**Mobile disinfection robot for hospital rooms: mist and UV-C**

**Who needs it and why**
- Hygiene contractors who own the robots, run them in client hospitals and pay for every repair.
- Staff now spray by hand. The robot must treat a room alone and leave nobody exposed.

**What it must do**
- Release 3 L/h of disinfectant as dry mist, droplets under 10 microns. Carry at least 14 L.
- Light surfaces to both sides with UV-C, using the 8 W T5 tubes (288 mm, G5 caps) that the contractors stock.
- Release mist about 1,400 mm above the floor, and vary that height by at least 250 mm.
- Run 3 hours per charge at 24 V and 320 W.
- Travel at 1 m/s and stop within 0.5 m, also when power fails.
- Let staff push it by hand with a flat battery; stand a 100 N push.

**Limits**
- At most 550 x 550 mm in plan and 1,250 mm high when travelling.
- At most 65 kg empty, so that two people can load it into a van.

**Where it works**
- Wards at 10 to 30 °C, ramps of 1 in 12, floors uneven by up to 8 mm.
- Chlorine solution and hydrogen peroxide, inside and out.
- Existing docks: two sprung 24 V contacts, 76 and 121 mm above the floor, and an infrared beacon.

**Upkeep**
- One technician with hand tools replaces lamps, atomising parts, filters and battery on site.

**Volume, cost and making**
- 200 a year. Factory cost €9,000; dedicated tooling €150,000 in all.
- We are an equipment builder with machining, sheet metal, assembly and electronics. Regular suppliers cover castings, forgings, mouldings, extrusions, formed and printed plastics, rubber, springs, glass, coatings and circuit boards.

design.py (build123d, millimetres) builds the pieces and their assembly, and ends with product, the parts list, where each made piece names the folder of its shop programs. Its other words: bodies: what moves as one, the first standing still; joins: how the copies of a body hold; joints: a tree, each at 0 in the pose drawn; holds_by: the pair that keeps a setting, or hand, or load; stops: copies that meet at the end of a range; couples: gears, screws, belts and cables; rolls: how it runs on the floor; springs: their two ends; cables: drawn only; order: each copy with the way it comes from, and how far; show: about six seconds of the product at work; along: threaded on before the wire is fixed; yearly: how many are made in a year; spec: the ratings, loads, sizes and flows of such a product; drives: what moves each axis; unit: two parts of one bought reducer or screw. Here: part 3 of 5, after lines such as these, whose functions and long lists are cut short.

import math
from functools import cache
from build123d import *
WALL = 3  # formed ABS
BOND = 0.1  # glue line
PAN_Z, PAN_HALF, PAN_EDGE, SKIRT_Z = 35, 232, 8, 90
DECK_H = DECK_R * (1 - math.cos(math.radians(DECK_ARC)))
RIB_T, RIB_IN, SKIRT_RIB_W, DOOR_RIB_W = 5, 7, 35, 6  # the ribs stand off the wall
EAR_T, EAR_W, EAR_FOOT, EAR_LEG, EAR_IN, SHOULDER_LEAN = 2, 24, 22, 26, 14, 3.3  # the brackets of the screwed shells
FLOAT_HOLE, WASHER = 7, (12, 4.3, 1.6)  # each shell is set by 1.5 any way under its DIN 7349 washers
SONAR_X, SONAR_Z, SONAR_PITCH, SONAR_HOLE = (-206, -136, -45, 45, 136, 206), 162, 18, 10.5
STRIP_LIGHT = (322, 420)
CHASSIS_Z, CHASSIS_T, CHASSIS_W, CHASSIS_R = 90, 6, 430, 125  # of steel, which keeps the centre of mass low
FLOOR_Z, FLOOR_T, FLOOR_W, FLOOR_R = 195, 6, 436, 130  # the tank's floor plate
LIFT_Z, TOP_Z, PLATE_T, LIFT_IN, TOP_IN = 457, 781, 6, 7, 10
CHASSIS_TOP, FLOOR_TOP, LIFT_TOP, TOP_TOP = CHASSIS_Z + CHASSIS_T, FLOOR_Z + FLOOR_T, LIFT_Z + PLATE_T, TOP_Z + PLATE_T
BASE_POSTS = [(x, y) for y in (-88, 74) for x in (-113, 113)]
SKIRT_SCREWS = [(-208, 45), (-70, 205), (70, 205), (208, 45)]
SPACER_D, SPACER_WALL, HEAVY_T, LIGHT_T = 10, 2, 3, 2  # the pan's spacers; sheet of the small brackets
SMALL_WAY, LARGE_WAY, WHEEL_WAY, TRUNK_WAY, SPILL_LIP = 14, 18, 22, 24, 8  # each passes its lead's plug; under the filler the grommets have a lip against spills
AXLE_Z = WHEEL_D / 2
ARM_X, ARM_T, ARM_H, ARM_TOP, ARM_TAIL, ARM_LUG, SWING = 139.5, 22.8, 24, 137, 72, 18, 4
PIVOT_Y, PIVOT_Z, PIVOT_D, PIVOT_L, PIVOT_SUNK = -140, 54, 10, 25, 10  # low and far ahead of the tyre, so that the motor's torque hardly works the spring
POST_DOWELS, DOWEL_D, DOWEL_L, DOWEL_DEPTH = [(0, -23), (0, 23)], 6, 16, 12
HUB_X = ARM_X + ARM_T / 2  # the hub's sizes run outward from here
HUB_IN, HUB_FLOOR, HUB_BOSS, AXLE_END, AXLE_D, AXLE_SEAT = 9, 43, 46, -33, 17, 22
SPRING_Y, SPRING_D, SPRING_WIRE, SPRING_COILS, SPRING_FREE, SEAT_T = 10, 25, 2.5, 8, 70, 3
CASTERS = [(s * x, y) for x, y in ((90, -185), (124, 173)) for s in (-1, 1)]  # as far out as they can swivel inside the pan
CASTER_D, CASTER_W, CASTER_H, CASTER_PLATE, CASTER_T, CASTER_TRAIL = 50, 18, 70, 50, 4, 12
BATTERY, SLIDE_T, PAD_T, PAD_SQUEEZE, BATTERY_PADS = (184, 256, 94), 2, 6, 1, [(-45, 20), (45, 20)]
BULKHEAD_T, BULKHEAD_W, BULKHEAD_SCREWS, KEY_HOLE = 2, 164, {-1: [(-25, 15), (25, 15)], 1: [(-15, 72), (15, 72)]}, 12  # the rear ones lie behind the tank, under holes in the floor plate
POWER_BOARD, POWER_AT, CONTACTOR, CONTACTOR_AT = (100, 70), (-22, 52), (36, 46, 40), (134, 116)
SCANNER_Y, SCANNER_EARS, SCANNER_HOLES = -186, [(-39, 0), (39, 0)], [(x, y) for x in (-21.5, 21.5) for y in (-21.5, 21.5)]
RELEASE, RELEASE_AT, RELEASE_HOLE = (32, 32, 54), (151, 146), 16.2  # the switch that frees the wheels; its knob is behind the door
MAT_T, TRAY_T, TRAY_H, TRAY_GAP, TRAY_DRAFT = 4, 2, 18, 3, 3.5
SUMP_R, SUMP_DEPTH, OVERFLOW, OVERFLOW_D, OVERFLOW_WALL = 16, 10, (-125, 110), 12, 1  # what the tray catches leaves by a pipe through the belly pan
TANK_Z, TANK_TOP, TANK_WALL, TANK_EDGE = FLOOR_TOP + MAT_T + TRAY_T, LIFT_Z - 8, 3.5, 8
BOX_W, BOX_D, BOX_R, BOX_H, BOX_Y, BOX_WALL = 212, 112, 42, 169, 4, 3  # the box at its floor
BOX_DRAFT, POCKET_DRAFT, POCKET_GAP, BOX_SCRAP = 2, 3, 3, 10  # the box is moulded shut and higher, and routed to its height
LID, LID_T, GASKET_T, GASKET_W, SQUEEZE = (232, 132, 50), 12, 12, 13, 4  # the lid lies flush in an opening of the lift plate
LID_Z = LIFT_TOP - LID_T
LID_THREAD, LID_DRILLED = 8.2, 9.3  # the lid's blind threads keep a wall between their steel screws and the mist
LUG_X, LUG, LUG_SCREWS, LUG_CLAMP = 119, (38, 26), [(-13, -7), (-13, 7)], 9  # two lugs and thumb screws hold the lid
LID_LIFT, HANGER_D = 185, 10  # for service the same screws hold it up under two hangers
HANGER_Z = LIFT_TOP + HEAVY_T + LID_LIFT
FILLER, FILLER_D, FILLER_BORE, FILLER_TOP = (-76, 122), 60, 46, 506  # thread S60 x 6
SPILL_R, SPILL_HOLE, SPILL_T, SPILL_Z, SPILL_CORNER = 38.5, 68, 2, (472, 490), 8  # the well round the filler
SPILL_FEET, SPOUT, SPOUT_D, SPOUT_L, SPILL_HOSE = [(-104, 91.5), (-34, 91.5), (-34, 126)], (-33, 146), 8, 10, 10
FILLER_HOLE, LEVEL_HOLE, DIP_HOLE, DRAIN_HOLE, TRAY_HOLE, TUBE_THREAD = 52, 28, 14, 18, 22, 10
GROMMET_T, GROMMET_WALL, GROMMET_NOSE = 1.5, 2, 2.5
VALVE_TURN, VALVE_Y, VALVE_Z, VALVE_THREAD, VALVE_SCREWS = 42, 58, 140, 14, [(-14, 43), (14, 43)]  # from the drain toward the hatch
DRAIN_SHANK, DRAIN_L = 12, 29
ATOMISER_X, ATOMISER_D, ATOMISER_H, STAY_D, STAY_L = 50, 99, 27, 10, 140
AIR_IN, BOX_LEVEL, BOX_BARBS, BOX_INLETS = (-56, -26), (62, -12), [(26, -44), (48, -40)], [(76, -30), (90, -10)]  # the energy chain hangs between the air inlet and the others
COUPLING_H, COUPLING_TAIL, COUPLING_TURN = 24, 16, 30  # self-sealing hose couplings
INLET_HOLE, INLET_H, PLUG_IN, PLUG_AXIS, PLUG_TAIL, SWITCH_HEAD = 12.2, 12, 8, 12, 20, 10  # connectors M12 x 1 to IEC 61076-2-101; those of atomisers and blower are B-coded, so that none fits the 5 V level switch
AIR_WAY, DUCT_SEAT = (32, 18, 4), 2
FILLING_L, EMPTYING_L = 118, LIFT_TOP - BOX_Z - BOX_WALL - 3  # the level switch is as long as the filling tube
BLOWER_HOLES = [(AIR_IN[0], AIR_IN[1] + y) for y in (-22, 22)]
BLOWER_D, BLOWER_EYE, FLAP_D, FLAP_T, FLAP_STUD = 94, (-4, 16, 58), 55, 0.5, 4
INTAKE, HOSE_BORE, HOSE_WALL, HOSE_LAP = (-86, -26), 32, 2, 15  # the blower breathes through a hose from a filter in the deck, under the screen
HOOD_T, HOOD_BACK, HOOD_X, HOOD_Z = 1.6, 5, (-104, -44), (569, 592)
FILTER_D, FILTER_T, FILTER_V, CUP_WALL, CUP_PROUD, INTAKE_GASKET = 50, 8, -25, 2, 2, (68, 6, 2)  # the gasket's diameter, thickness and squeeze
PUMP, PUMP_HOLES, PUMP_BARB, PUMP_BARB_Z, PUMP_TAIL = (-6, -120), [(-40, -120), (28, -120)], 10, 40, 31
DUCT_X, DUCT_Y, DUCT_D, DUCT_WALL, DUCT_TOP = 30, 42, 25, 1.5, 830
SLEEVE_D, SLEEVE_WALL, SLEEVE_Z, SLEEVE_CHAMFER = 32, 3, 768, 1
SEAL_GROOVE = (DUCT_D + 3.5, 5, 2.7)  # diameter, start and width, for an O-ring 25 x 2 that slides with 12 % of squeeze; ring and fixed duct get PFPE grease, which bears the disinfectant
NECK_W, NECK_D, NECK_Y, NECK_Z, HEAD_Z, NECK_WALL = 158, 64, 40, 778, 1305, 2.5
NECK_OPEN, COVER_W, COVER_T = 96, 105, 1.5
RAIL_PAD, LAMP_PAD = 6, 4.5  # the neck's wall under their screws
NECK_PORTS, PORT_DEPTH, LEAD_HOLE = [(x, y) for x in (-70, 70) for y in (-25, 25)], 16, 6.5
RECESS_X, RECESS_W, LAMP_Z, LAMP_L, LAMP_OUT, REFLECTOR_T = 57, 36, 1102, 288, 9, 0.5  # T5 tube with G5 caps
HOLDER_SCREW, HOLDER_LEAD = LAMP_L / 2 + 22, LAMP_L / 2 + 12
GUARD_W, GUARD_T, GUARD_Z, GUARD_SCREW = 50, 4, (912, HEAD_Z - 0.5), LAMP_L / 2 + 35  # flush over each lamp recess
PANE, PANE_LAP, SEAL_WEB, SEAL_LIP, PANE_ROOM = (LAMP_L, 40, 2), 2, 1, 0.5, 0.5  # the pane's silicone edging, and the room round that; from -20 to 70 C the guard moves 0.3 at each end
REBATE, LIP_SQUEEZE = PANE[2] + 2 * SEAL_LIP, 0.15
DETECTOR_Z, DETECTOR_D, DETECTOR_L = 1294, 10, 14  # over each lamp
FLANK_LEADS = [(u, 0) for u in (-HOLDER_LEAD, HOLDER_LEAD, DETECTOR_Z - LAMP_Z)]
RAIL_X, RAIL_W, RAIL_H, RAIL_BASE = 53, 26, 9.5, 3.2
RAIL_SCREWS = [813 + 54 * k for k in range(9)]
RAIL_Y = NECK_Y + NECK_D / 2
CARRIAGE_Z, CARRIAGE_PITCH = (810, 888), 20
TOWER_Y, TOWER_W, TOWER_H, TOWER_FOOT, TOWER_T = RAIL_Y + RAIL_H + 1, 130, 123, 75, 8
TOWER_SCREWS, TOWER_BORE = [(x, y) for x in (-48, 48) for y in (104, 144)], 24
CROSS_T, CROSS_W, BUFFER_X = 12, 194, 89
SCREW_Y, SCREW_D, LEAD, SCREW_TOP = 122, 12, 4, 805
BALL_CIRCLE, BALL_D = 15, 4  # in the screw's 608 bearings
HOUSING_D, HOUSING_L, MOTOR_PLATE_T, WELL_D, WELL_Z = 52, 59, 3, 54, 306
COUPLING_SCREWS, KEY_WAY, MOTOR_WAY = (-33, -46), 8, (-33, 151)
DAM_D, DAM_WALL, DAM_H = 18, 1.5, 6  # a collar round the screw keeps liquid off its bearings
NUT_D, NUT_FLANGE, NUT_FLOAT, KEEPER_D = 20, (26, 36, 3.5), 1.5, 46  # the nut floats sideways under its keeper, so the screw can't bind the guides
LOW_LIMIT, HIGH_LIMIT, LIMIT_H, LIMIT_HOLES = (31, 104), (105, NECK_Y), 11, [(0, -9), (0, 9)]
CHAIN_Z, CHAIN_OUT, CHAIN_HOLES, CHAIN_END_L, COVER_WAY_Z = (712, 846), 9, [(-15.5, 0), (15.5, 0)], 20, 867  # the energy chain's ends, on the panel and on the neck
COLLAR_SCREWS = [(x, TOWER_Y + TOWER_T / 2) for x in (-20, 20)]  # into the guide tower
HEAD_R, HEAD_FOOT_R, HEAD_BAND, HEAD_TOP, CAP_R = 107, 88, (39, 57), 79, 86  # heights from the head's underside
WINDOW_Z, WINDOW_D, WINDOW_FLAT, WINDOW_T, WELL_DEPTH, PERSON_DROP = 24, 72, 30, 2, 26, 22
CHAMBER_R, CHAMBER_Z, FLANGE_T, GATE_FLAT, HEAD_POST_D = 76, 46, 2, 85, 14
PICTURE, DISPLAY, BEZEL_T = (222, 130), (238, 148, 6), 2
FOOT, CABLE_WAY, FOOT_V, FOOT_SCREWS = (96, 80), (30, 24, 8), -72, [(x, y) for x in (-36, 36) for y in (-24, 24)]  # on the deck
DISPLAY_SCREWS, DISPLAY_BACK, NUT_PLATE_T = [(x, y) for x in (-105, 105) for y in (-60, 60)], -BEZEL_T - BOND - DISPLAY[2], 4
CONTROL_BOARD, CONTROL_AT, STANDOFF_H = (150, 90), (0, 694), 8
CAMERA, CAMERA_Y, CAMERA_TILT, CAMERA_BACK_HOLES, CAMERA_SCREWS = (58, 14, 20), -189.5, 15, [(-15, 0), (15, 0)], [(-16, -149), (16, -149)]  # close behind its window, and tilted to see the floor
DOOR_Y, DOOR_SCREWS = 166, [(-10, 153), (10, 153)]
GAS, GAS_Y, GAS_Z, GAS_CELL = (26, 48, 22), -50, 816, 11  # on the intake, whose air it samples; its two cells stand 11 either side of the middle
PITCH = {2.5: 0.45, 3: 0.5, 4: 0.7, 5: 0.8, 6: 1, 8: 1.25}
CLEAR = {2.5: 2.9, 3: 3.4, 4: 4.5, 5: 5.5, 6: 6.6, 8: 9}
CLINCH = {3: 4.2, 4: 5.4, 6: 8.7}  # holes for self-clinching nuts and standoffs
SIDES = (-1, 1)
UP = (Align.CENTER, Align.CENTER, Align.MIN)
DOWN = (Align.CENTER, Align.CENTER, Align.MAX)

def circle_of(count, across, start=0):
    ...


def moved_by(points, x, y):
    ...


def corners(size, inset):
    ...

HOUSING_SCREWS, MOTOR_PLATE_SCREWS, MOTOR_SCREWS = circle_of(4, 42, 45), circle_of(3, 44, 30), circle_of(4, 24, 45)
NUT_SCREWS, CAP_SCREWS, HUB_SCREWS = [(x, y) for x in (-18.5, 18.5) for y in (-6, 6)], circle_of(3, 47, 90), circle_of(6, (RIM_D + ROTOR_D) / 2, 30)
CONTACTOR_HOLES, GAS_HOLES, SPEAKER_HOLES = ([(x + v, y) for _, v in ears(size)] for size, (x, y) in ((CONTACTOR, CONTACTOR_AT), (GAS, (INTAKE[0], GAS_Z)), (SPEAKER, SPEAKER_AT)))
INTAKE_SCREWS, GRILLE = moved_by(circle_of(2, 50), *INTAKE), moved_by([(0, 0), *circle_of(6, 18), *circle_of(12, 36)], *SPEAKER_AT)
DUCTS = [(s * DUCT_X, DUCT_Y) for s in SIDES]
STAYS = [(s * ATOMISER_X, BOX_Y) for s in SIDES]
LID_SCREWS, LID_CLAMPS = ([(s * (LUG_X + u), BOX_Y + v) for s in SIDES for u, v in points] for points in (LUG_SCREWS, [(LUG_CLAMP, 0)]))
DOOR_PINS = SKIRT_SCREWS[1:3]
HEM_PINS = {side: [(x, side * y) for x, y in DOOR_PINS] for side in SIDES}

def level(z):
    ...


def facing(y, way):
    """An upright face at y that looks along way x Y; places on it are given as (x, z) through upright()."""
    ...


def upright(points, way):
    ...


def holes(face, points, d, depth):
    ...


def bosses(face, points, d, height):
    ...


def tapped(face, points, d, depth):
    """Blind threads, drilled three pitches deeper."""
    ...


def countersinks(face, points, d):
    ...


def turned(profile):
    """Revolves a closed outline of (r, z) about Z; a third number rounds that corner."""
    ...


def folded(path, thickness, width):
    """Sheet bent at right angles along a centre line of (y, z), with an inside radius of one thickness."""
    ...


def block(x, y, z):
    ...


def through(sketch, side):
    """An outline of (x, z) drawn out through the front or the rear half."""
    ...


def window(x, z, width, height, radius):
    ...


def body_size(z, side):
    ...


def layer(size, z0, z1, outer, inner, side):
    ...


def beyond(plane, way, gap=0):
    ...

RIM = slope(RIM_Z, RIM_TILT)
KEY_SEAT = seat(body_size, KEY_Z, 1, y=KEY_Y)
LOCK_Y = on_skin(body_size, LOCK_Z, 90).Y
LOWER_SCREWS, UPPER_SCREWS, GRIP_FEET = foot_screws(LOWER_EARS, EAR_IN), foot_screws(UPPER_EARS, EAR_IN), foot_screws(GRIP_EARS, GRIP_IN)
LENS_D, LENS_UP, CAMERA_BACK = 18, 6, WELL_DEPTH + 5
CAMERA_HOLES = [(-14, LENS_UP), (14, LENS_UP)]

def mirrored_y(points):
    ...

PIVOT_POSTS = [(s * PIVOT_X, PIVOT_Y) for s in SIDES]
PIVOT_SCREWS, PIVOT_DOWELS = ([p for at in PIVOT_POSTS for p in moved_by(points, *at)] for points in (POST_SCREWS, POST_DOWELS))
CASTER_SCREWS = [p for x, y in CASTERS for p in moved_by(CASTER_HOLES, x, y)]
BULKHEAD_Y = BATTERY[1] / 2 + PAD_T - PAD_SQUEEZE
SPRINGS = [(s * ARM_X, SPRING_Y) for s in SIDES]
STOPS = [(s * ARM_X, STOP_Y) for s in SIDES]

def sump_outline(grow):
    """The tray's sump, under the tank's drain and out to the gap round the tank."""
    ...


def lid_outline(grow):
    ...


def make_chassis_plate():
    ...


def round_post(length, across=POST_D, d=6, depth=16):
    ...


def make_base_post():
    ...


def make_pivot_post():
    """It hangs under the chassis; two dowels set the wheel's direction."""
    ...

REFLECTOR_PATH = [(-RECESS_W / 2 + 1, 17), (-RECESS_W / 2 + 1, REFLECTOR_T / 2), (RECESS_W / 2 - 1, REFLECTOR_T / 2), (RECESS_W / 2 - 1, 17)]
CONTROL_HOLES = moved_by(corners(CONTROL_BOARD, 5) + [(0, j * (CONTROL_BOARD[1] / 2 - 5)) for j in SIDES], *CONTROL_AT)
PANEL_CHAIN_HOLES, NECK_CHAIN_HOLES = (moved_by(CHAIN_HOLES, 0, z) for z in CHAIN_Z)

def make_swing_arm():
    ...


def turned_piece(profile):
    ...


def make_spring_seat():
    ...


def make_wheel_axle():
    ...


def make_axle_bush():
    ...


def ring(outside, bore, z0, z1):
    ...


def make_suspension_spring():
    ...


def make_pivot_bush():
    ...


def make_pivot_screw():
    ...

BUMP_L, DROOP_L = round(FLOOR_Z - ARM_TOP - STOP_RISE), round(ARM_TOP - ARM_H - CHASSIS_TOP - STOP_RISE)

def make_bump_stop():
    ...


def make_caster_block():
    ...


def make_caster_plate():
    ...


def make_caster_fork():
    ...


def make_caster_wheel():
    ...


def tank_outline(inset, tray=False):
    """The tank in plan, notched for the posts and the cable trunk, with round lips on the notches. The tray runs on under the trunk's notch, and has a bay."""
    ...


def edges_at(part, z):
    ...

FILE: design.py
def diaphragm_grommet(hole, shank):
    """Its diaphragm seals round a fitting of the tank, wherever the tank stands."""
    r, bore = hole / 2, shank / 2 - 0.6
    return turned_piece([(bore, -1), (r - 1.5, -1), (r - 1.5, -TRAY_T - 1.5), (r - 0.3, -TRAY_T - 1.5), (r + 0.6, -TRAY_T), (r, -TRAY_T), (r, 0), (r + 1.5, 0), (r + 1.5, 1.5), (r - 1.5, 1.5), (r - 1.5, 0), (bore, 0)])


def make_overflow_pipe():
    return ring(OVERFLOW_D, OVERFLOW_D - 2 * OVERFLOW_WALL, 0, TANK_Z - SUMP_DEPTH - PAN_Z + 2)


def spill_outline(inset):
    with BuildSketch() as outline:
        Polygon(*SPILL_FEET[:2], SPOUT, (FILLER[0] + 5, FILLER[1] + 29), (FILLER[0] - 29, FILLER[1]), align=None)
        offset(amount=SPILL_CORNER - inset)
        with Locations(FILLER):
            Circle(SPILL_R - inset)
    return outline.sketch


def make_spill_well():
    """What misses the filler, or runs over, leaves by the spout and a hose for the drip tray."""
    floor, rim = SPILL_Z
    with BuildPart() as well:
        extrude(level(floor) * spill_outline(0), rim - floor)
        extrude(level(floor + SPILL_T) * spill_outline(SPILL_T), rim - floor, mode=Mode.SUBTRACT)
        bosses(level(LIFT_TOP), SPILL_FEET, 8, floor - LIFT_TOP)
        bosses(level(floor - SPOUT_L), [SPOUT], SPOUT_D, SPOUT_L)
        holes(level(floor - 0.5), SPILL_FEET, 2.3, floor - LIFT_TOP)
        holes(level(floor + SPILL_T), [SPOUT], SPOUT_D - 2, SPOUT_L + SPILL_T)
        holes(level(floor + SPILL_T), [FILLER], SPILL_HOLE, SPILL_T)
    return well.part


def make_spill_collar():
    return ring(DAM_D, DAM_D - 2 * DAM_WALL, 0, PLATE_T - 1 + DAM_H)


def make_tank_mat():
    with BuildPart() as mat:
        extrude(tank_outline(TANK_EDGE - 2), MAT_T, dir=(0, 0, 1))
        holes(level(MAT_T), BASE_POSTS + SPRINGS + STOPS, 14, MAT_T)
        extrude(sump_outline(TRAY_T + 5), MAT_T, mode=Mode.SUBTRACT)
    return mat.part


def box_body(inset, top=BOX_H):
    with BuildPart() as box:
        extrude(level(inset) * window(0, 0, BOX_W - 2 * inset, BOX_D - 2 * inset, BOX_R - inset), top - inset, taper=-BOX_DRAFT)
        fillet(edges_at(box.part, inset), 6 - inset)
    return box.part


def make_atomising_box():
    with BuildPart() as box:
        add(box_body(0))
        add(box_body(BOX_WALL, BOX_H + 1), mode=Mode.SUBTRACT)
    return box.part


def make_box_gasket():  # closed-cell EPDM, squeezed by a third
    with BuildPart() as gasket:
        extrude(lid_outline(0), GASKET_T)
        extrude(lid_outline(-GASKET_W), GASKET_T, mode=Mode.SUBTRACT)
    return gasket.part


def make_box_lid():
    """With the door off, the neck up, and its air hose, two couplings and four plugs pulled, the lid slides up on its ducts to the hangers and brings both atomisers out of the box."""
    face = level(LID_T)
    with BuildPart() as lid:
        extrude(lid_outline(0), LID_T)
        extrude(window(*AIR_IN, *AIR_WAY), LID_T, mode=Mode.SUBTRACT)
        holes(face, DUCTS, DUCT_D + 0.1, LID_T - DUCT_SEAT)
        holes(face, DUCTS, DUCT_D - 2 * DUCT_WALL, LID_T)
        holes(face, LID_SCREWS + BLOWER_HOLES, 4, LID_THREAD)
        holes(face, LID_SCREWS + BLOWER_HOLES, 4 - PITCH[4], LID_DRILLED)
        holes(face, STAYS, CLEAR[5], LID_T)
        countersinks(face, STAYS, 5)
        holes(face, [BOX_LEVEL], 12, LID_T)
        holes(face, BOX_INLETS, INLET_HOLE, LID_T)
        holes(face, BOX_BARBS, TUBE_THREAD, LID_T)
    return lid.part


def make_lid_lug():
    with BuildPart() as lug:
        extrude(window(0, 0, *LUG, 4), HEAVY_T)
        holes(level(HEAVY_T), LUG_SCREWS, CLEAR[4], HEAVY_T)
        holes(level(HEAVY_T), [(LUG_CLAMP, 0)], CLEAR[5], HEAVY_T)
    return lug.part


def make_lid_hanger():
    return round_post(TOP_Z - HANGER_Z, HANGER_D, 5, 12)


def make_thumb_screw():
    return turned_piece([(0, -10), (2.5, -10), (2.5, 0), (5, 0), (5, 7.5), (10, 7.5), (10, 11.5), (0, 11.5)])


def make_atomiser_stay():
    return round_post(STAY_L, STAY_D, 5, 12)


def make_atomiser():
    with BuildPart() as unit:
        Cylinder(ATOMISER_D / 2, ATOMISER_H, align=DOWN)
        fillet(unit.edges(), 3)
        holes(Plane.XY, circle_of(3, 56, 90), 26, 2)  # retaining rings
        holes(Plane.XY, circle_of(3, 56, 90), 16, 5)  # piezo discs
        bosses(Plane.XY, [(0, 0)], 5, 8)
    return unit.part

DUCT_L, SLEEVE_L = DUCT_TOP - (LIFT_Z - LID_T + DUCT_SEAT), HEAD_Z + CHAMBER_Z - SLEEVE_Z
DUCT_PROFILE = [(DUCT_D / 2 - DUCT_WALL, 0), (DUCT_D / 2, 0), (DUCT_D / 2, DUCT_L - 3), (DUCT_D / 2 - 0.9, DUCT_L), (DUCT_D / 2 - DUCT_WALL, DUCT_L)]  # with a lead-in for the O-ring


def make_fixed_duct():
    return turned_piece(DUCT_PROFILE)


def make_sliding_duct():
    across, start, width = SEAL_GROOVE
    with BuildPart() as duct:
        add(ring(SLEEVE_D, SLEEVE_D - 2 * SLEEVE_WALL, 0, SLEEVE_L))
        chamfer(duct.faces().sort_by(Axis.Z)[-1].outer_wire().edges(), SLEEVE_CHAMFER)  # it leads into the chamber's socket, and clears its root
        holes(level(start + width), [(0, 0)], across, width)
    return duct.part


def make_filler_neck():
    pilot, r, top = FILLER_HOLE / 2 - 0.3, FILLER_D / 2, FILLER_TOP - TANK_TOP
    return turned_piece([(FILLER_BORE / 2, -3), (pilot, -3), (pilot, 0), (r + 4, 0), (r + 4, 3), (r, 3), (r, top), (FILLER_BORE / 2, top)])


def make_filler_cap():
    return turned_piece([(0, 1), (FILLER_D / 2, 1), (FILLER_D / 2, -19), (33, -19), (33, 2), (31, 4), (0, 4)])


def make_strainer():
    r = FILLER_BORE / 2 - 0.5
    return turned_piece([(0, -80), (18, -80), (r, -4), (r, 0), (26, 0), (26, 1), (r - 1, 1), (r - 1, -4), (17, -79), (0, -79)])


def spigot(hole):
    """Outline of a fitting where it passes a tank grommet, with a barb behind the grommet's nose; z = 0 is the tank's outer face."""
    r, nose = hole / 2 - GROMMET_WALL, -TANK_WALL - GROMMET_NOSE
    return [(r - 0.5, -12), (r + 0.6, nose), (r, nose), (r, GROMMET_T)]


def tank_grommet(hole):
    r, bore = hole / 2 + 0.3, hole / 2 - GROMMET_WALL - 0.1
    return turned_piece([(bore, GROMMET_T), (hole / 2 + 2, GROMMET_T), (hole / 2 + 2, 0), (r, 0), (r, -TANK_WALL), (r + 0.5, -TANK_WALL), (r - 1, -TANK_WALL - GROMMET_NOSE), (bore, -TANK_WALL - GROMMET_NOSE)])


def make_level_sensor():
    length = TANK_TOP - TANK_Z - 12
    return turned_piece([(0, -length), (10, -length), (10, 30 - length), (4, 30 - length), (4, -12), *spigot(LEVEL_HOLE), (16, GROMMET_T), (16, 14), (0, 14)])


def make_box_level_switch():
    return turned_piece([(0, -FILLING_L), (5, -FILLING_L), (5, -LID_T), (6, -LID_T), (6, 0), (9, 0), (9, SWITCH_HEAD), (6, SWITCH_HEAD), (6, SWITCH_HEAD + INLET_H), (0, SWITCH_HEAD + INLET_H)])


def make_lid_inlet():
    """The sealed end of an atomiser's lead; it drops out of the lid with its atomiser."""
    return turned_piece([(0, -LID_T - 14), (4, -LID_T - 14), (5, -LID_T - 4), (8, -LID_T - 4), (8, -LID_T), (6, -LID_T), (6, INLET_H), (0, INLET_H)])


def make_lid_plug():
    with BuildPart() as plug:
        turned([(6, -PLUG_IN), (7.5, -PLUG_IN), (7.5, 4), (6.5, 4), (6.5, PLUG_AXIS + 6), (0, PLUG_AXIS + 6), (0, 0), (6, 0)])
        bosses(facing(0, -1), [(0, PLUG_AXIS)], 10, PLUG_TAIL)
    return plug.part


HOSE_TAIL = [(8, 6), (2.3, 6), (2.3, 22), (1.5, 22)]  # for a hose 4 x 6


def make_dip_tube():
    length = TANK_TOP - TANK_Z - 8
    return turned_piece([(1.5, -length), (3, -length), (3, -12), *spigot(DIP_HOLE), (8, GROMMET_T), *HOSE_TAIL])


def box_tube(length):
    return turned_piece([(1.5, -length), (3, -length), (3, -LID_T), (TUBE_THREAD / 2, -LID_T), (TUBE_THREAD / 2, 0), (8, 0), (8, COUPLING_H),
                         (3.5, COUPLING_H), (3.5, COUPLING_H - 2), (4.05, COUPLING_H - 2), (4.05, COUPLING_H - 10), (1.5, COUPLING_H - 10)])


def make_hose_coupling():
    rise = PUMP_BARB_Z - COUPLING_H
    with BuildPart() as elbow:
        turned([(0, -10), (3.2, -10), (4, -8), (4, -2), (3.45, -2), (3.45, 0), (5.5, 0), (5.5, rise + 5), (0, rise + 5)])
        bosses(facing(0, -1), [(0, rise)], 4.6, COUPLING_TAIL)
        holes(level(rise + 2), [(0, 0)], 3.2, rise + 12)
        holes(facing(-COUPLING_TAIL, -1), [(0, rise)], 3, COUPLING_TAIL)
    return elbow.part


def make_drain_spigot():
    r, tail = DRAIN_SHANK / 2, DRAIN_L - 12
    return turned_piece([(3, -12), *spigot(DRAIN_HOLE), (10, GROMMET_T), (10, 5), (r, 5), (r, tail - 2), (4, tail), (4, DRAIN_L), (3, DRAIN_L)])


def make_drain_valve():
    with BuildPart() as valve:
        turned([(3, -20), (4, -20), (4, -8), (VALVE_THREAD / 2, -8), (VALVE_THREAD / 2, 0), (10, 0), (10, 18), (4, 18), (4, 29), (3, 29)])
        bosses(facing(9, 1), [(0, 10)], 8, 4)
        add(block((-15, 4), (13, 16), (6, 14)))  # lever
    return valve.part


def make_blower():
    x, y, z = BLOWER_EYE
    with BuildPart() as blower:
        bosses(facing(-y, 1), upright([(x, z)], 1), BLOWER_D, 2 * y)
        bosses(Plane.YZ.offset(x - BLOWER_D / 2 - INLET_H), [(0, z)], 12, INLET_H + 2)
        add(block((-20, 20), (-14, 14), (0, 50)))
        extrude(window(0, 0, 44, 54, 4), 3)
        add(block((-17, 17), (-11, 11), (0, 40)), mode=Mode.SUBTRACT)
        holes(facing(y, 1), upright([(x, z)], 1), 60, 27)
        holes(level(3), moved_by(BLOWER_HOLES, -AIR_IN[0], -AIR_IN[1]), CLEAR[4], 3)
    return blower.part


HOOD_FACE = Plane(facing(AIR_IN[1] + BLOWER_EYE[1] + BOND, 1).location * Pos(-AIR_IN[0] - BLOWER_EYE[0], LIFT_TOP + BLOWER_EYE[2]))
CUP = Plane(RIM.location * Pos(INTAKE[0], FILTER_V, DECK_H))


def hood_body(inset):
    """A flat plenum behind the blower, and a box over it."""
    front, z = HOOD_FACE.origin.Y + inset, HOOD_FACE.origin.Z
    across, top = (HOOD_X[0] + inset, HOOD_X[1] - inset), HOOD_Z[1] - inset
    with BuildPart(mode=Mode.PRIVATE) as body:
        bosses(HOOD_FACE.offset(inset), [(0, 0)], FLAP_D + 14 - 2 * inset, HOOD_BACK - inset - front)
        add([block(across, (front, HOOD_BACK - inset), (z + inset, top)), block(across, (INTAKE[1] - HOSE_BORE / 2 - HOSE_WALL + inset, front), (HOOD_Z[0] + inset, top))])
    return body.part


def make_intake_hood():
    """It leads the hose to the blower's eye; the flap hangs behind its six holes."""
    stud = FLAP_STUD / 2
    with BuildPart() as hood:
        add(hood_body(0))
        bosses(level(HOOD_Z[1]), [INTAKE], HOSE_BORE + 0.4, HOSE_LAP)
        add(hood_body(HOOD_T), mode=Mode.SUBTRACT)
        holes(level(HOOD_Z[1] + HOSE_LAP), [INTAKE], HOSE_BORE - 2.5, HOSE_LAP + HOOD_T)
        holes(HOOD_FACE.offset(HOOD_T), circle_of(6, 35), 15.5, HOOD_T)
        add(HOOD_FACE.location * turned_piece([(0, -FLAP_T - 1.6), (stud - 0.5, -FLAP_T - 1.6), (stud + 0.6, -FLAP_T - 0.1), (stud, -FLAP_T - 0.1), (stud, 0), (0, 0)]))
    return hood.part


def make_intake_hose():
    return ring(HOSE_BORE + 2 * HOSE_WALL, HOSE_BORE, 0, TOP_TOP + HOSE_LAP - HOOD_Z[1])


def make_filter_holder():
    """A pipe on the top plate, with a cup that stands proud of the deck, so that nothing runs in."""
    r, hose, (across, thick, squeeze) = FILTER_D / 2, HOSE_BORE + 2 * HOSE_WALL, INTAKE_GASKET
    flange, ledge, top = -WALL - thick + squeeze, -FILTER_T, CUP.origin.Z
    with BuildPart() as holder:
        bosses(level(TOP_TOP), [INTAKE], hose + 2 * CUP_WALL, top - TOP_TOP)
        add(beyond(CUP.offset(ledge - 8), 1), mode=Mode.SUBTRACT)
        bosses(level(TOP_TOP), INTAKE_SCREWS, 12, 10)
        extrude(facing(GAS_Y, -1) * window(INTAKE[0], GAS_Z, GAS[1] + 20, GAS[0], 3), -12)
        add(CUP.location * turned_piece([(0, ledge - 10), (r, ledge - 10), (r + CUP_WALL, ledge - 8), (r + CUP_WALL, flange - 2), (across / 2, flange - 2), (across / 2, flange), (r + CUP_WALL, flange), (r + CUP_WALL, CUP_PROUD),
                                         (r - 1.5, CUP_PROUD), (r - 1.5, 0), (r, 0), (r, ledge), (r - 2.5, ledge), (r - 2.5, ledge - 8), (0, ledge - 8)]))
        add(Solid.make_cylinder(HOSE_BORE / 2, top - TOP_TOP, Plane((*INTAKE, TOP_TOP))).cut(beyond(CUP.offset(ledge - 7), 1)), mode=Mode.SUBTRACT)
        holes(level(TOP_TOP + HOSE_LAP), [INTAKE], hose - 0.4, HOSE_LAP)
        holes(level(TOP_TOP + 9), INTAKE_SCREWS, 2.3, 9)
        holes(facing(GAS_Y, -1), GAS_HOLES, 2.3, 9)
        holes(facing(GAS_Y, -1), [(INTAKE[0] + s * GAS_CELL, GAS_Z) for s in SIDES], 8, 16)
    return holder.part


def make_intake_gasket():  # closed-cell EPDM, squeezed by a third
    return ring(INTAKE_GASKET[0], FILTER_D + 2 * CUP_WALL, 0, INTAKE_GASKET[1])


def make_air_filter():  # open-cell foam of 30 pores an inch, which is pinched out to wash
    with BuildPart() as disc:
        Cylinder(FILTER_D / 2 + 0.2, FILTER_T, align=UP)
    return disc.part


def make_inlet_flap():  # the blower's draught lifts its rim; at rest it keeps the box's vapour out of the body
    return ring(FLAP_D, FLAP_STUD, 0, FLAP_T)


def make_pump():
    with BuildPart() as pump:
        extrude(window(0, 0, 80, 40, 4), 3)
        extrude(window(0, 0, 50, 40, 6), 46)
        bosses(level(46), [(0, 0)], 30, 24)
        bosses(Plane.YZ.offset(-PUMP_TAIL), [(s * PUMP_BARB, PUMP_BARB_Z) for s in SIDES], 4.6, 2 * PUMP_TAIL)
        holes(level(3), moved_by(PUMP_HOLES, -PUMP[0], -PUMP[1]), CLEAR[4], 3)
    return pump.part


# ---------------------------------------------------------------- neck and lift
def neck_section():
    """An open aluminium section: a lamp recess with a rebate for its guard and two screw ports on each flank, grooves for the front cover."""
    w, d, t, r = NECK_W / 2, NECK_D / 2, NECK_WALL, RECESS_W / 2
    lip, groove, port = NECK_OPEN / 2, COVER_W / 2 + 0.4, NECK_PORTS[-1][0] - 5.5
    recess = [(w, GUARD_W / 2 + 0.2), (w - GUARD_T, GUARD_W / 2 + 0.2), (w - GUARD_T, r), (RECESS_X, r)]
    half = [(w, d), *recess, *[(x, -y) for x, y in recess[::-1]], (w, -d), (lip, -d), (lip, 2 - d), (groove, 2 - d), (groove, 2.3 + COVER_T - d), (lip, 2.3 + COVER_T - d), (lip, 5.6 - d), (groove + 2.5, 5.6 - d),
            (groove + 2.5, 3 - d), (port, 3 - d), (port, -r - t), (RECESS_X - t, -r - t),
            (RECESS_X - t, -7), (RECESS_X - LAMP_PAD, -5), (RECESS_X - LAMP_PAD, 5), (RECESS_X - t, 7), (RECESS_X - t, r + t), (port, r + t), (port, d - 4),
            (RAIL_X + 8, d - 4), (RAIL_X + 6, d - RAIL_PAD), (RAIL_X - 6, d - RAIL_PAD), (RAIL_X - 9.5, d - t)]
    with BuildSketch() as outline:
        Polygon(*half[::-1], *[(-x, y) for x, y in half], align=None)
        fillet([v for v in outline.vertices() if abs(v.X) > w - 0.1 and abs(v.Y) > d - 0.1], 4)
        fillet([v for v in outline.vertices() if abs(v.X) > RECESS_X - 0.1 and abs(abs(v.Y) - r) < 0.1], 1)
        for x, y in NECK_PORTS:
            with Locations((x, y)):
                Circle((5 - PITCH[5]) / 2, mode=Mode.SUBTRACT)
                with Locations((math.copysign(3.5, -x), 0)):
                    Rectangle(7, 2, mode=Mode.SUBTRACT)
    return outline.sketch


def make_neck():
    length = HEAD_Z - NECK_Z
    with BuildPart() as neck:
        extrude(neck_section(), length, dir=(0, 0, 1))
        for face in (level(length), -Plane.XY):
            holes(face, NECK_PORTS, 5, PORT_DEPTH)
        holes(facing(NECK_D / 2, 1), [(s * RAIL_X, z - NECK_Z) for s in SIDES for z in RAIL_SCREWS], 4, RAIL_PAD)
        for s in SIDES:
            floor = Plane((s * RECESS_X, 0, LAMP_Z - NECK_Z), x_dir=(0, 0, 1), z_dir=(s, 0, 0))
            holes(floor, [(j * u, 0) for j in SIDES for u in (HOLDER_SCREW, GUARD_SCREW)], 3, LAMP_PAD)
            holes(floor, FLANK_LEADS, LEAD_HOLE, LAMP_PAD)
    return neck.part


def make_neck_cover():
    foot = NECK_Z + 0.2
    with BuildPart() as cover:
        with BuildSketch():
            Rectangle(COVER_W, HEAD_Z - foot - 0.2, align=(Align.CENTER, Align.MIN))
        extrude(amount=COVER_T)
        holes(level(COVER_T), [(0, COVER_WAY_Z - foot)], LARGE_WAY, COVER_T)
        holes(level(COVER_T), moved_by(NECK_CHAIN_HOLES, 0, -foot), CLINCH[3], COVER_T)
    return cover.part


def make_chain_end():
    with BuildPart() as end:
        extrude(window(0, 0, 40, 10, 3), 3)
        add(block((-11, 11), (-CHAIN_END_L / 2, CHAIN_END_L / 2), (0, CHAIN_OUT + 5)))
        add(block((-9, 9), (-CHAIN_END_L / 2, CHAIN_END_L / 2), (CHAIN_OUT - 3.5, CHAIN_OUT + 3.5)), mode=Mode.SUBTRACT)
        holes(level(3), CHAIN_HOLES, CLEAR[3], 3)
    return end.part


def pane_outline(grow):
    return window(0, 0, PANE[0] + 2 * grow, PANE[1] + 2 * grow, 4 + grow)


def make_lamp_pane():
    with BuildPart() as pane:
        extrude(pane_outline(0), PANE[2])
    return pane.part


def make_pane_seal():
    with BuildPart() as seal:
        extrude(level(-LIP_SQUEEZE) * pane_outline(SEAL_WEB), REBATE + 2 * LIP_SQUEEZE)
        extrude(level(-LIP_SQUEEZE) * pane_outline(-PANE_LAP), REBATE + 2 * LIP_SQUEEZE, mode=Mode.SUBTRACT)
        extrude(level(SEAL_LIP) * pane_outline(0), PANE[2], mode=Mode.SUBTRACT)
    return seal.part


def make_lamp_guard():
    """It shuts the tube in. The pane floats in its edging, between the lip of this rebate and the ledges of the neck."""
    face, screws = level(GUARD_T), [(j * GUARD_SCREW, 0) for j in SIDES]
    with BuildPart() as guard:
        extrude(window(sum(GUARD_Z) / 2 - LAMP_Z, 0, GUARD_Z[1] - GUARD_Z[0], GUARD_W, 1), GUARD_T)
        extrude(pane_outline(-PANE_LAP), GUARD_T, mode=Mode.SUBTRACT)
        extrude(pane_outline(SEAL_WEB + PANE_ROOM), REBATE, mode=Mode.SUBTRACT)
        holes(face, [(DETECTOR_Z - LAMP_Z, 0)], DETECTOR_D + 0.4, GUARD_T)
        holes(face, screws, CLEAR[3], GUARD_T)
        countersinks(face, screws, 3)
    return guard.part


def make_side_detector():
    r = DETECTOR_D / 2
    return turned_piece([(0, -DETECTOR_L), (r, -DETECTOR_L), (r, BOND), (r + 1.5, BOND), (r + 1.5, 1), (r, 1), (r - 1, 3.5), (r - 3, 4.7), (0, 5)])


def make_reflector():
    with BuildPart() as reflector:
        folded(REFLECTOR_PATH, REFLECTOR_T, 2 * HOLDER_SCREW + 14)
        holes(level(REFLECTOR_T), [(j * HOLDER_SCREW, 0) for j in SIDES], CLEAR[3], REFLECTOR_T)
        holes(level(REFLECTOR_T), [(j * HOLDER_LEAD, 0) for j in SIDES], LEAD_HOLE, REFLECTOR_T)
    return reflector.part


def make_uv_tube():
    with BuildPart() as tube:
        Cylinder(7.75, LAMP_L)
        for face in (level(LAMP_L / 2), -level(-LAMP_L / 2)):
            bosses(face, [(0, s * 2.4) for s in SIDES], 2.3, 6.5)
    return tube.part


def make_lamp_holder():
    with BuildPart() as holder:
        add(block((0.1, 16), (-9, 9), (0, LAMP_OUT + 8)))
        add(block((0.1, HOLDER_SCREW - LAMP_L / 2 + 5), (-9, 9), (0, 3)))
        holes(Plane.YZ.offset(7), [(s * 2.4, LAMP_OUT) for s in SIDES], 2.35, 7)
        holes(level(3), [(HOLDER_SCREW - LAMP_L / 2, 0)], CLEAR[3], 3)
    return holder.part


def make_rail():
    length = HEAD_Z - NECK_Z - 1
    with BuildPart() as rail:
        add(block((-RAIL_W / 2, RAIL_W / 2), (0, RAIL_H), (0, length)))
        add([block((-10.5, 10.5), (RAIL_BASE, RAIL_H - 1.5), (0, length)), block((-8, 8), (RAIL_BASE, RAIL_H), (0, length))], mode=Mode.SUBTRACT)
        holes(facing(RAIL_BASE, 1), [(0, z - NECK_Z) for z in RAIL_SCREWS], CLEAR[4], RAIL_BASE)
        countersinks(facing(RAIL_BASE, 1), [(0, z - NECK_Z) for z in RAIL_SCREWS], 4)
    return rail.part


def make_carriage():
    with BuildPart() as carriage:
        add([block((-10.45, 10.45), (RAIL_BASE + 0.05, RAIL_H - 1.55), (-20, 20)), block((-7.7, 7.7), (RAIL_BASE + 1, RAIL_H + 1), (-20, 20))])
        holes(facing(RAIL_H + 1, 1), [(0, s * CARRIAGE_PITCH / 2) for s in SIDES], 4, RAIL_H)
    return carriage.part


CARRIAGE_SCREWS = [(s * RAIL_X, z + j * CARRIAGE_PITCH / 2) for s in SIDES for z in CARRIAGE_Z for j in SIDES]


def make_guide_tower():  # both outer faces are milled square
    foot = level(TOWER_T)
    with BuildPart() as tower:
        with BuildSketch(Plane.YZ):
            Polygon((0, 0), (TOWER_FOOT, 0), (TOWER_FOOT, TOWER_T), (TOWER_T, TOWER_T), (TOWER_T, TOWER_H), (0, TOWER_H), align=None)
        extrude(amount=TOWER_W / 2, both=True)
        holes(facing(TOWER_T, 1), moved_by(CARRIAGE_SCREWS, 0, -TOP_TOP), CLEAR[4], TOWER_T)
        holes(foot, moved_by(TOWER_SCREWS, 0, -TOWER_Y), CLEAR[4], TOWER_T)
        holes(foot, moved_by(CAP_SCREWS, 0, SCREW_Y - TOWER_Y), 4, TOWER_T)
        holes(foot, [(0, SCREW_Y - TOWER_Y)], TOWER_BORE, TOWER_T)
        tapped(level(TOWER_H), moved_by(COLLAR_SCREWS, 0, -TOWER_Y), 4, 12)
    return tower.part


def crosshead_outline():
    with BuildSketch() as outline:
        with Locations((0, NECK_Y)):
            RectangleRounded(CROSS_W, NECK_D + 2, 6)
        with Locations((0, (NECK_Y + SCREW_Y + KEEPER_D / 2) / 2)):
            RectangleRounded(KEEPER_D, SCREW_Y + KEEPER_D / 2 - NECK_Y, 12)
        fillet([v for v in outline.vertices() if abs(abs(v.X) - KEEPER_D / 2) < 0.1 and abs(v.Y - RAIL_Y - 1) < 0.1], 10)
    return outline.sketch


NUT_SEAT, NUT_POCKET_DEPTH = NUT_D + 2 * NUT_FLOAT, NUT_FLANGE[2] + 0.1


def nut_pocket():
    """Its sides take the nut's torque on the flats of the flange."""
    return window(0, SCREW_Y, NUT_FLANGE[0] + 2 * NUT_FLOAT, NUT_FLANGE[1] + 2 * NUT_FLOAT, 7)


def make_crosshead():
    face = level(CROSS_T)
    with BuildPart() as crosshead:
        extrude(crosshead_outline(), CROSS_T)
        holes(face, DUCTS, SLEEVE_D + 2, CROSS_T)
        holes(face, moved_by(NECK_PORTS, 0, NECK_Y), CLEAR[5], CROSS_T)
        holes(face, [(0, SCREW_Y)], NUT_SEAT, CROSS_T)
        extrude(face * nut_pocket(), -NUT_POCKET_DEPTH, mode=Mode.SUBTRACT)
        holes(face, moved_by(NUT_SCREWS, 0, SCREW_Y), 3, CROSS_T)
    return crosshead.part


def make_nut_keeper():
    with BuildPart() as keeper:
        Cylinder(KEEPER_D / 2, HEAVY_T, align=UP)
        holes(level(HEAVY_T), [(0, 0)], NUT_SEAT, HEAVY_T)
        holes(level(HEAVY_T), NUT_SCREWS, CLEAR[3], HEAVY_T)
    return keeper.part


HOUSING_PROFILE = [(16, -HOUSING_L), (HOUSING_D / 2 - 0.5, -HOUSING_L), (HOUSING_D / 2, 0.5 - HOUSING_L), (HOUSING_D / 2, -0.5), (HOUSING_D / 2 - 0.5, 0), (11.5, 0), (10.995, -0.5), (10.995, -14), (9, -14), (9, -18), (16, -18)]
CAP_PROFILE = [(13, 0), (27.5, 0), (28, 0.5), (28, 21), (27, 22), (8, 22), (8, 18), (11.01, 18), (11.01, 9.5), (13, 7.5)]  # H7, in which the top 608 floats with 1 of end room


def make_bearing_housing():
    with BuildPart() as housing:
        turned(HOUSING_PROFILE)
        tapped(Plane.XY, HOUSING_SCREWS, 4, 10)
        tapped(-level(-HOUSING_L), [(x, -y) for x, y in MOTOR_PLATE_SCREWS], 3, 9)
        holes(facing(HOUSING_D / 2, 1), [(0, z) for z in COUPLING_SCREWS], KEY_WAY, 12)  # for the key of the coupling's screws
    return housing.part


def make_bearing_cap():
    with BuildPart() as cap:
        turned(CAP_PROFILE)
        holes(level(22), CAP_SCREWS, CLEAR[4], 22)
    return cap.part


def make_motor_plate():
    with BuildPart() as plate:
        Cylinder(HOUSING_D / 2, MOTOR_PLATE_T, align=UP)
        holes(level(MOTOR_PLATE_T), MOTOR_PLATE_SCREWS + MOTOR_SCREWS, CLEAR[3], MOTOR_PLATE_T)
        holes(level(MOTOR_PLATE_T), [(0, 0)], 12.2, MOTOR_PLATE_T)
    return plate.part


def make_lift_motor():
    with BuildPart() as motor:
        turned([(3.05, 2.5), (6, 2.5), (6, 0), (18, 0), (18, -68), (15, -68), (15, -78), (0, -78), (0, -12), (3.05, -12)])
        holes(Plane.XY, MOTOR_SCREWS, 3, 7)
    return motor.part


def make_lead_screw():
    top = SCREW_TOP - LIFT_Z
    with BuildPart() as spindle:
        turned([(0, -38), (3, -38), (3, -24), (4, -24), (4, 0), (SCREW_D / 2, 0), (SCREW_D / 2, top), (4.003, top), (4.003, top + 6.5), (3.5, top + 7), (0, top + 7)])
        add(block((-3, 3), (2.5, 3), (-38, -27)), mode=Mode.SUBTRACT)
    return spindle.part


def make_lift_motor_shaft():
    with BuildPart() as shaft:
        bosses(level(-11.9), [(0, 0)], 6, 32.9)
        add(block((-3, 3), (2.5, 3), (9, 21)), mode=Mode.SUBTRACT)
    return shaft.part


def make_coupling():
    with BuildPart() as coupling:
        add(ring(19, 6, -51, -26))
        holes(facing(10, 1), [(0, z) for z in COUPLING_SCREWS], 4, 10)
    return coupling.part


def make_lead_nut():
    flats, across, height = NUT_FLANGE
    with BuildPart() as nut:
        turned([(SCREW_D / 2 + 0.05, -7), (NUT_D / 2, -7), (NUT_D / 2, -height), (across / 2, -height), (across / 2, 0), (NUT_D / 2, 0), (NUT_D / 2, 17), (SCREW_D / 2 + 0.05, 17)])
        add(block((-flats / 2, flats / 2), (-across, across), (-20, 20)), mode=Mode.INTERSECT)
    return nut.part


def boxed(size, fixings, hole, tab=2):
    """A bought unit in a case, lying on z = 0, with a tab under each fixing hole."""
    with BuildPart() as unit:
        extrude(window(0, 0, size[0], size[1], 3), size[2])
        for x, y in fixings:
            extrude(window(x * 0.9, y * 0.9, 10 + abs(x) * 0.2, 10 + abs(y) * 0.2, 2), tab)
        holes(level(tab), fixings, hole, tab)
    return unit.part


def finned(unit, size):
    with BuildPart() as sink:
        add(unit)
        add([block((x - 2, x + 2), (-size[1] / 2, size[1] / 2), (size[2] - 7, size[2])) for x in range(8 - size[0] // 2, size[0] // 2 - 7, 8)], mode=Mode.SUBTRACT)
    return sink.part


def make_battery():
    with BuildPart() as pack:
        Box(*BATTERY, align=UP)
        fillet(pack.edges(), 4)
        end = BATTERY[1] / 2
        add(block((-50, 50), (end, end + 4), (40, 65)))  # webbing handle
        add(block((-42, 42), (end, end + 2.5), (40, 65)), mode=Mode.SUBTRACT)
    return pack.part


def board(size, fixings):
    with BuildPart() as pcb:
        Box(*size, 1.6, align=UP)
        holes(level(1.6), fixings, 3.2, 1.6)
    return pcb.part


def make_power_board():
    return board(POWER_BOARD, corners(POWER_BOARD, 5))


def make_control_board():
    return board(CONTROL_BOARD, moved_by(CONTROL_HOLES, -CONTROL_AT[0], -CONTROL_AT[1]))


def make_scanner():
    with BuildPart() as scanner:
        extrude(window(0, 0, 55.6, 55.6, 6), -23.1)
        bosses(level(-41.3), [(0, 0)], 44, 18.2)  # its beam runs 29.8 under the mounting face
        holes(Plane.XY, SCANNER_HOLES, 2.5, 4)
    return scanner.part


def make_sonar():
    with BuildPart() as sonar:
        extrude(level(-WALL - 0.5) * window(0, 0, 14, 36, 2), -9)
        bosses(level(-WALL - 1), [(0, s * SONAR_PITCH / 2) for s in SIDES], SONAR_HOLE - BOND, WALL + 0.6)
    return sonar.part


def make_depth_camera():
    """Its one lens is in the middle and its emitter 12 beside that; the window leaves both 50 degrees up and down and 70 to each side."""
    with BuildPart() as camera:
        extrude(window(0, 0, *CAMERA[:2], 6), CAMERA[2])
        holes(level(CAMERA[2]), [(0, 0), (12, 0)], 7, 0.5)
        holes(-Plane.XY, CAMERA_BACK_HOLES, 3, 5)
    return camera.part


def make_head_camera():
    with BuildPart() as camera:
        extrude(window(0, LENS_UP, 36, 30, 3), 3)
        bosses(level(3), [(0, LENS_UP)], LENS_D, 24)
        holes(level(3), CAMERA_HOLES, 3.2, 3)
    return camera.part


def make_display():
    with BuildPart() as display:
        extrude(window(0, 0, *DISPLAY[:2], 2), -DISPLAY[2])
        extrude(window(0, 0, 84, 56, 2), -DISPLAY[2] - 4)
        holes(-level(-DISPLAY[2]), DISPLAY_SCREWS, 3, 4.5)
    return display.part


def make_stop_button():
    return turned_piece([(0, -42), (10, -42), (10, -16), (11, -16), (11, 0), (15, 0), (15, 3), (18, 4), (18, 9), (14, 13), (0, 14)])


def make_release_switch():
    with BuildPart() as switch:
        extrude(level(-FLOOR_T) * window(0, 0, *RELEASE[:2], 4), -RELEASE[2])
        turned([(0, -FLOOR_T), (8, -FLOOR_T), (8, 6), (3, 6), (3, 18), (0, 18)])
        add(block((-3, 3), (1.5, 3), (8, 18)), mode=Mode.SUBTRACT)
    return switch.part


def make_release_knob():
    with BuildPart() as knob:
        bosses(level(8), [(0, 0)], 26, 4)
        extrude(level(8) * window(0, 0, 10, 24, 3), 16)
        holes(level(18), [(0, 0)], 5.96, 10)
        add(block((-3, 3), (1.5, 3), (8, 18)))
    return knob.part


def make_key_switch():
    with BuildPart() as switch:
        turned([(0, -32), (8, -32), (8, -14), (9.5, -14), (9.5, 0), (11.5, 0), (11.5, 2), (9, 4), (0, 4)])
        add(block((-4.05, 4.05), (-1.05, 1.05), (-14, 4)), mode=Mode.SUBTRACT)
    return switch.part


def make_key():
    with BuildPart() as key:
        add(block((-4, 4), (-1, 1), (-18, 3)))
        extrude(facing(2, 1) * window(0, 12, 22, 22, 7), -4)
        holes(facing(2, 1), [(0, 18)], 6, 4)
    return key.part


def make_key_ring():
    with BuildPart() as split_ring:
        Torus(9, 0.6)
    return split_ring.part


def make_door_lock():
    reach = LOCK_Y - DOOR_Y
    with BuildPart() as lock:
        turned([(0, -reach - 8), (3, -reach - 8), (3, -reach), (8, -reach), (8, 0), (11, 0), (11, 1.5), (9, 3), (0, 3)])
        add(block((-1, 1), (-5, 5), (-2, 3)), mode=Mode.SUBTRACT)
    return lock.part


def make_charge_socket():
    with BuildPart() as socket:
        extrude(window(0, 0, 26, 26, 2), 2)
        turned([(0, -18), (8, -18), (8, 5), (0, 5)])
        holes(level(5), [(0, 0)], 13, 10)
    return socket.part


def panel_nut(d, across, height):
    with BuildPart() as nut:
        Cylinder(across / 2, height, align=DOWN)
        holes(Plane.XY, [(0, 0)], d, height)
    return nut.part


def plain(width, depth, height, radius=1):
    with BuildPart() as piece:
        extrude(window(0, 0, width, depth, radius), height)
    return piece.part


def make_limit_switch():
    with BuildPart() as switch:
        add(plain(12, 28, LIMIT_H))
        holes(level(LIMIT_H), LIMIT_HOLES, CLEAR[3], LIMIT_H)
    return switch.part


def make_strip_leds():
    with BuildPart() as bar:
        add(layer(body_size, 310, 430, WALL + BOND, WALL + 2.5, -1) & through(window(0, sum(STRIP_LIGHT) / 2, 18, STRIP_LIGHT[1] - STRIP_LIGHT[0] - 4, 1), -1))
    return bar.part


# ---------------------------------------------------------------- standard parts
HEADS = {"ISO4762": {2.5: (4.5, 2.5), 3: (5.5, 3), 4: (7, 4), 5: (8.5, 5), 6: (10, 6)}, "ISO7380": {3: (5.7, 1.65), 4: (7.6, 2.2), 5: (9.5, 2.75), 6: (10.5, 3.3)}, "TAPPING": {2.9: (5.5, 2.4), 3.9: (7.4, 3.2)}}


@cache
def screw(name):
    """A screw by its standard name, with the face that bears at z = 0."""
    kind, size = name.split()
    d, length = map(float, size.lstrip("M").split("x"))
    shank = [(0, -length), (0.39 * d, -length), (d / 2, 0.12 * d - length)]
    if kind == "ISO10642":
        head, top = [(d / 2, -0.62 * d), (1.12 * d, 0), (0, 0)], 0
    elif kind == "ISO4026":
        head, top = [(d / 2, 0), (0, 0)], 0
    else:
        across, top = HEADS[kind][d]
        crown = [(across / 2, 0.9 * top), (0.45 * across, top)] if kind == "ISO4762" else [(across / 2, 0.15 * top), (0.42 * across, 0.55 * top), (0.23 * across, top)]
        head = [(d / 2, 0), (across / 2, 0), *crown, (0, top)]
    with BuildPart() as piece:
        turned(shank + head)
        with BuildSketch(level(top)):
            RegularPolygon((0.4 if kind == "ISO4762" else 0.26) * d, 6, major_radius=False)
        extrude(amount=-0.33 * d, mode=Mode.SUBTRACT)
    return piece.part


def hex_nut(d, flats, height):
    with BuildPart() as nut:
        with BuildSketch():
            RegularPolygon(flats / 2, 6, major_radius=False)
            Circle(d / 2, mode=Mode.SUBTRACT)
        extrude(amount=height)
    return nut.part


def bearing_outer(outside, inner, width):
    return turned_piece([(inner / 2 + 0.05, 0.3), (outside * 0.41, 0.3), (outside * 0.41, 0), (outside / 2, 0), (outside / 2, width), (outside * 0.41, width), (outside * 0.41, width - 0.3), (inner / 2 + 0.05, width - 0.3)])


def ball_row(grow):
    """The balls of a 608 are drawn with its outer ring, and run in the inner ring's groove."""
    return Solid.make_torus(BALL_CIRCLE / 2, BALL_D / 2 + grow, level(3.5))


def o_ring(bore, cord):
    with BuildPart() as seal:
        Torus((bore + cord) / 2, cord / 2)
    return seal.part


def pad(across, height):
    with BuildPart() as foot:
        Cylinder(across / 2, height, align=DOWN)
    return foot.part


def make_person_detector():
    return turned_piece([(0, -WELL_DEPTH), (6.5, -WELL_DEPTH), (6.5, -WINDOW_T - 0.5), (5, -WINDOW_T - 0.5), (5, 0.5), (3, 2), (0, 2.5)])


def cable_grommet(hole, grip, lip=1):
    r = hole / 2
    return turned_piece([(r - 1, -grip - 1.5), (r - 0.3, -grip - 1.5), (r + 0.6, -grip), (r, -grip), (r, 0), (r + 1.5, 0), (r + 1.5, lip), (r - 1, lip)])

def dowel(d, length):
    return turned_piece([(0, 0), (d / 2 - 0.4, 0), (d / 2, 0.4), (d / 2, length - 0.4), (d / 2 - 0.4, length), (0, length)])


def clinch_nut(d):
    across, height = {3: (6.3, 1.5), 4: (7.9, 2), 6: (11, 4)}[d]
    return turned_piece([(d / 2, -0.9), (CLINCH[d] / 2, -0.9), (CLINCH[d] / 2, 0), (across / 2, 0), (across / 2, height), (d / 2, height)])


# ---------------------------------------------------------------- assembly
def on(face, points):
    return [face.location * Pos(u, v) for u, v in points]


def over(z, points):
    return [Pos(x, y, z) for x, y in points]


def under(z, points):
    return [Pos(x, y, z) * Rot(180, 0, 0) for x, y in points]


def front(y, points):
    return on(facing(y, -1), points)


def rear(y, points):
    return on(facing(y, 1), upright(points, 1))


def flank(s, x, y, z):
    """Looks outward from the left (-1) or right (1) side, with its y up."""
    return Plane((s * x, y, z), x_dir=(0, s, 0), z_dir=(s, 0, 0)).location


def each(places, piece):
    return [place * piece for place in places]


HUBS = [flank(s, HUB_X, 0, AXLE_Z) for s in SIDES]
LAMPS = [Plane((s * RECESS_X, NECK_Y, LAMP_Z), x_dir=(0, 0, 1), z_dir=(s, 0, 0)).location for s in SIDES]
HEAD = Pos(0, NECK_Y, HEAD_Z)
CAP = HEAD * Pos(0, 0, HEAD_TOP + FLANGE_T)
KEY = KEY_SEAT.location * Pos(0, 0, 0.03)
BULKHEAD_FACE = BULKHEAD_Y + BULKHEAD_T
LIFT_AXIS = Pos(0, SCREW_Y, LIFT_Z)
MOTOR_Z = LIFT_Z - HOUSING_L - MOTOR_PLATE_T
BUFFERS = [(s * BUFFER_X, NECK_Y) for s in SIDES]
ATOMISER_Z = LID_Z - 1 - STAY_L
GUARDS = [lamp * Pos(0, 0, NECK_W / 2 - RECESS_X) for lamp in LAMPS]  # their outer faces
COUPLINGS = [Pos(x, y, LIFT_TOP + COUPLING_H) * Rot(0, 0, COUPLING_TURN) for x, y in BOX_BARBS]
LID_PLUGS = [*over(LIFT_TOP + INLET_H, BOX_INLETS), Pos(*BOX_LEVEL, LIFT_TOP + SWITCH_HEAD + INLET_H), Pos(HOOD_FACE.origin.X - BLOWER_D / 2 - INLET_H, AIR_IN[1], HOOD_FACE.origin.Z) * Rot(0, -90, 0)]
PIN_SEATS = over(FLOOR_TOP + RIB_T, HEM_PINS[1] + HEM_PINS[-1])
RIB_SEATS = over(FLOOR_TOP + RIB_T, mirrored_y([p for p in SKIRT_SCREWS if p not in DOOR_PINS]))
EAR_SEATS = over(LIFT_TOP + EAR_T, LOWER_SCREWS) + over(TOP_TOP + EAR_T, UPPER_SCREWS) + over(TOP_TOP + HEAVY_T, GRIP_FEET)

if __name__ == "__main__":
    bay = lambda points: moved_by(points, 0, CHASSIS_TOP)
    wheel_bearings = [hub * Pos(0, 0, z) for hub in HUBS for z in (5, HUB_FLOOR)]
    lift_bearings = over(LIFT_Z - 7, [(0, SCREW_Y)]) + over(LIFT_Z - 14, [(0, SCREW_Y)]) + over(SCREW_TOP, [(0, SCREW_Y)])
    foot = moved_by(FOOT_SCREWS, 0, FOOT_V)
    on_washers = lambda seats, rise=0: [place * Pos(0, 0, WASHER[2] + rise) for place in seats]
    assembly = Compound(children=[
        Pos(0, 0, CHASSIS_Z) * make_chassis_plate(),  # Chassis plate-1
        *each(over(CASTER_H, CASTERS), make_caster_block()),  # Caster block
        *each(over(CASTER_H, CASTERS), make_caster_plate()),  # Caster plate
        *each(over(CASTER_H, CASTERS), make_caster_fork()),  # Caster fork
        *each([Pos(x, y + CASTER_TRAIL, CASTER_D / 2) * Rot(0, 90, 0) for x, y in CASTERS], make_caster_wheel()),  # Caster wheel
        *each(under(CASTER_H - CASTER_T, CASTER_SCREWS), screw("ISO7380 M5x30")),  # Caster screw
        *each([Pos(x, y, CHASSIS_Z) * Rot(0, 0, 180 * (x > 0)) for x, y in PIVOT_POSTS], make_pivot_post()),  # Pivot post
        *each(over(CHASSIS_TOP - DOWEL_L - 1, PIVOT_DOWELS), dowel(DOWEL_D, DOWEL_L)),  # Pivot post dowel
        *each(over(CHASSIS_TOP, PIVOT_SCREWS), screw("ISO7380 M6x20")),  # Pivot post screw
        *each(over(CHASSIS_TOP, BASE_POSTS), make_base_post()),  # Base post
        *each(under(CHASSIS_Z, BASE_POSTS) + over(FLOOR_TOP, BASE_POSTS), screw("ISO7380 M6x20")),  # Base post screw
        *each([Pos(s * ARM_X - ARM_T / 2, PIVOT_Y, PIVOT_Z) * Plane.YZ.location for s in SIDES], make_swing_arm()),  # Swing arm
        *each([flank(s, ARM_X, PIVOT_Y, PIVOT_Z) * Rot(turn, 0, 0) * Pos(0, 0, -ARM_T / 2) for s in SIDES for turn in (0, 180)], make_pivot_bush()),  # Pivot bush
        *each([flank(s, ARM_X - PIVOT_L / 2, PIVOT_Y, PIVOT_Z) * Rot(180, 0, 0) for s in SIDES], make_pivot_screw()),  # Pivot screw
        *each(over(ARM_TOP, SPRINGS) + under(FLOOR_Z, SPRINGS), make_spring_seat()),  # Spring seat
        *each(over(ARM_TOP + 10, SPRINGS) + under(FLOOR_Z - 10, SPRINGS), screw("ISO4762 M4x16")),  # Seat screw
        *each(over(ARM_TOP + SEAT_T, SPRINGS), make_suspension_spring()),  # Suspension spring
        *each(over(FLOOR_Z, STOPS), make_bump_stop()),  # Bump stop
        *each(under(CHASSIS_TOP, STOPS), pad(12, DROOP_L)),  # Droop stop
        *each(HUBS, make_wheel_axle()),  # Wheel axle
        *each([hub * Pos(0, 0, AXLE_END) for hub in HUBS], make_axle_bush()),  # Axle bush
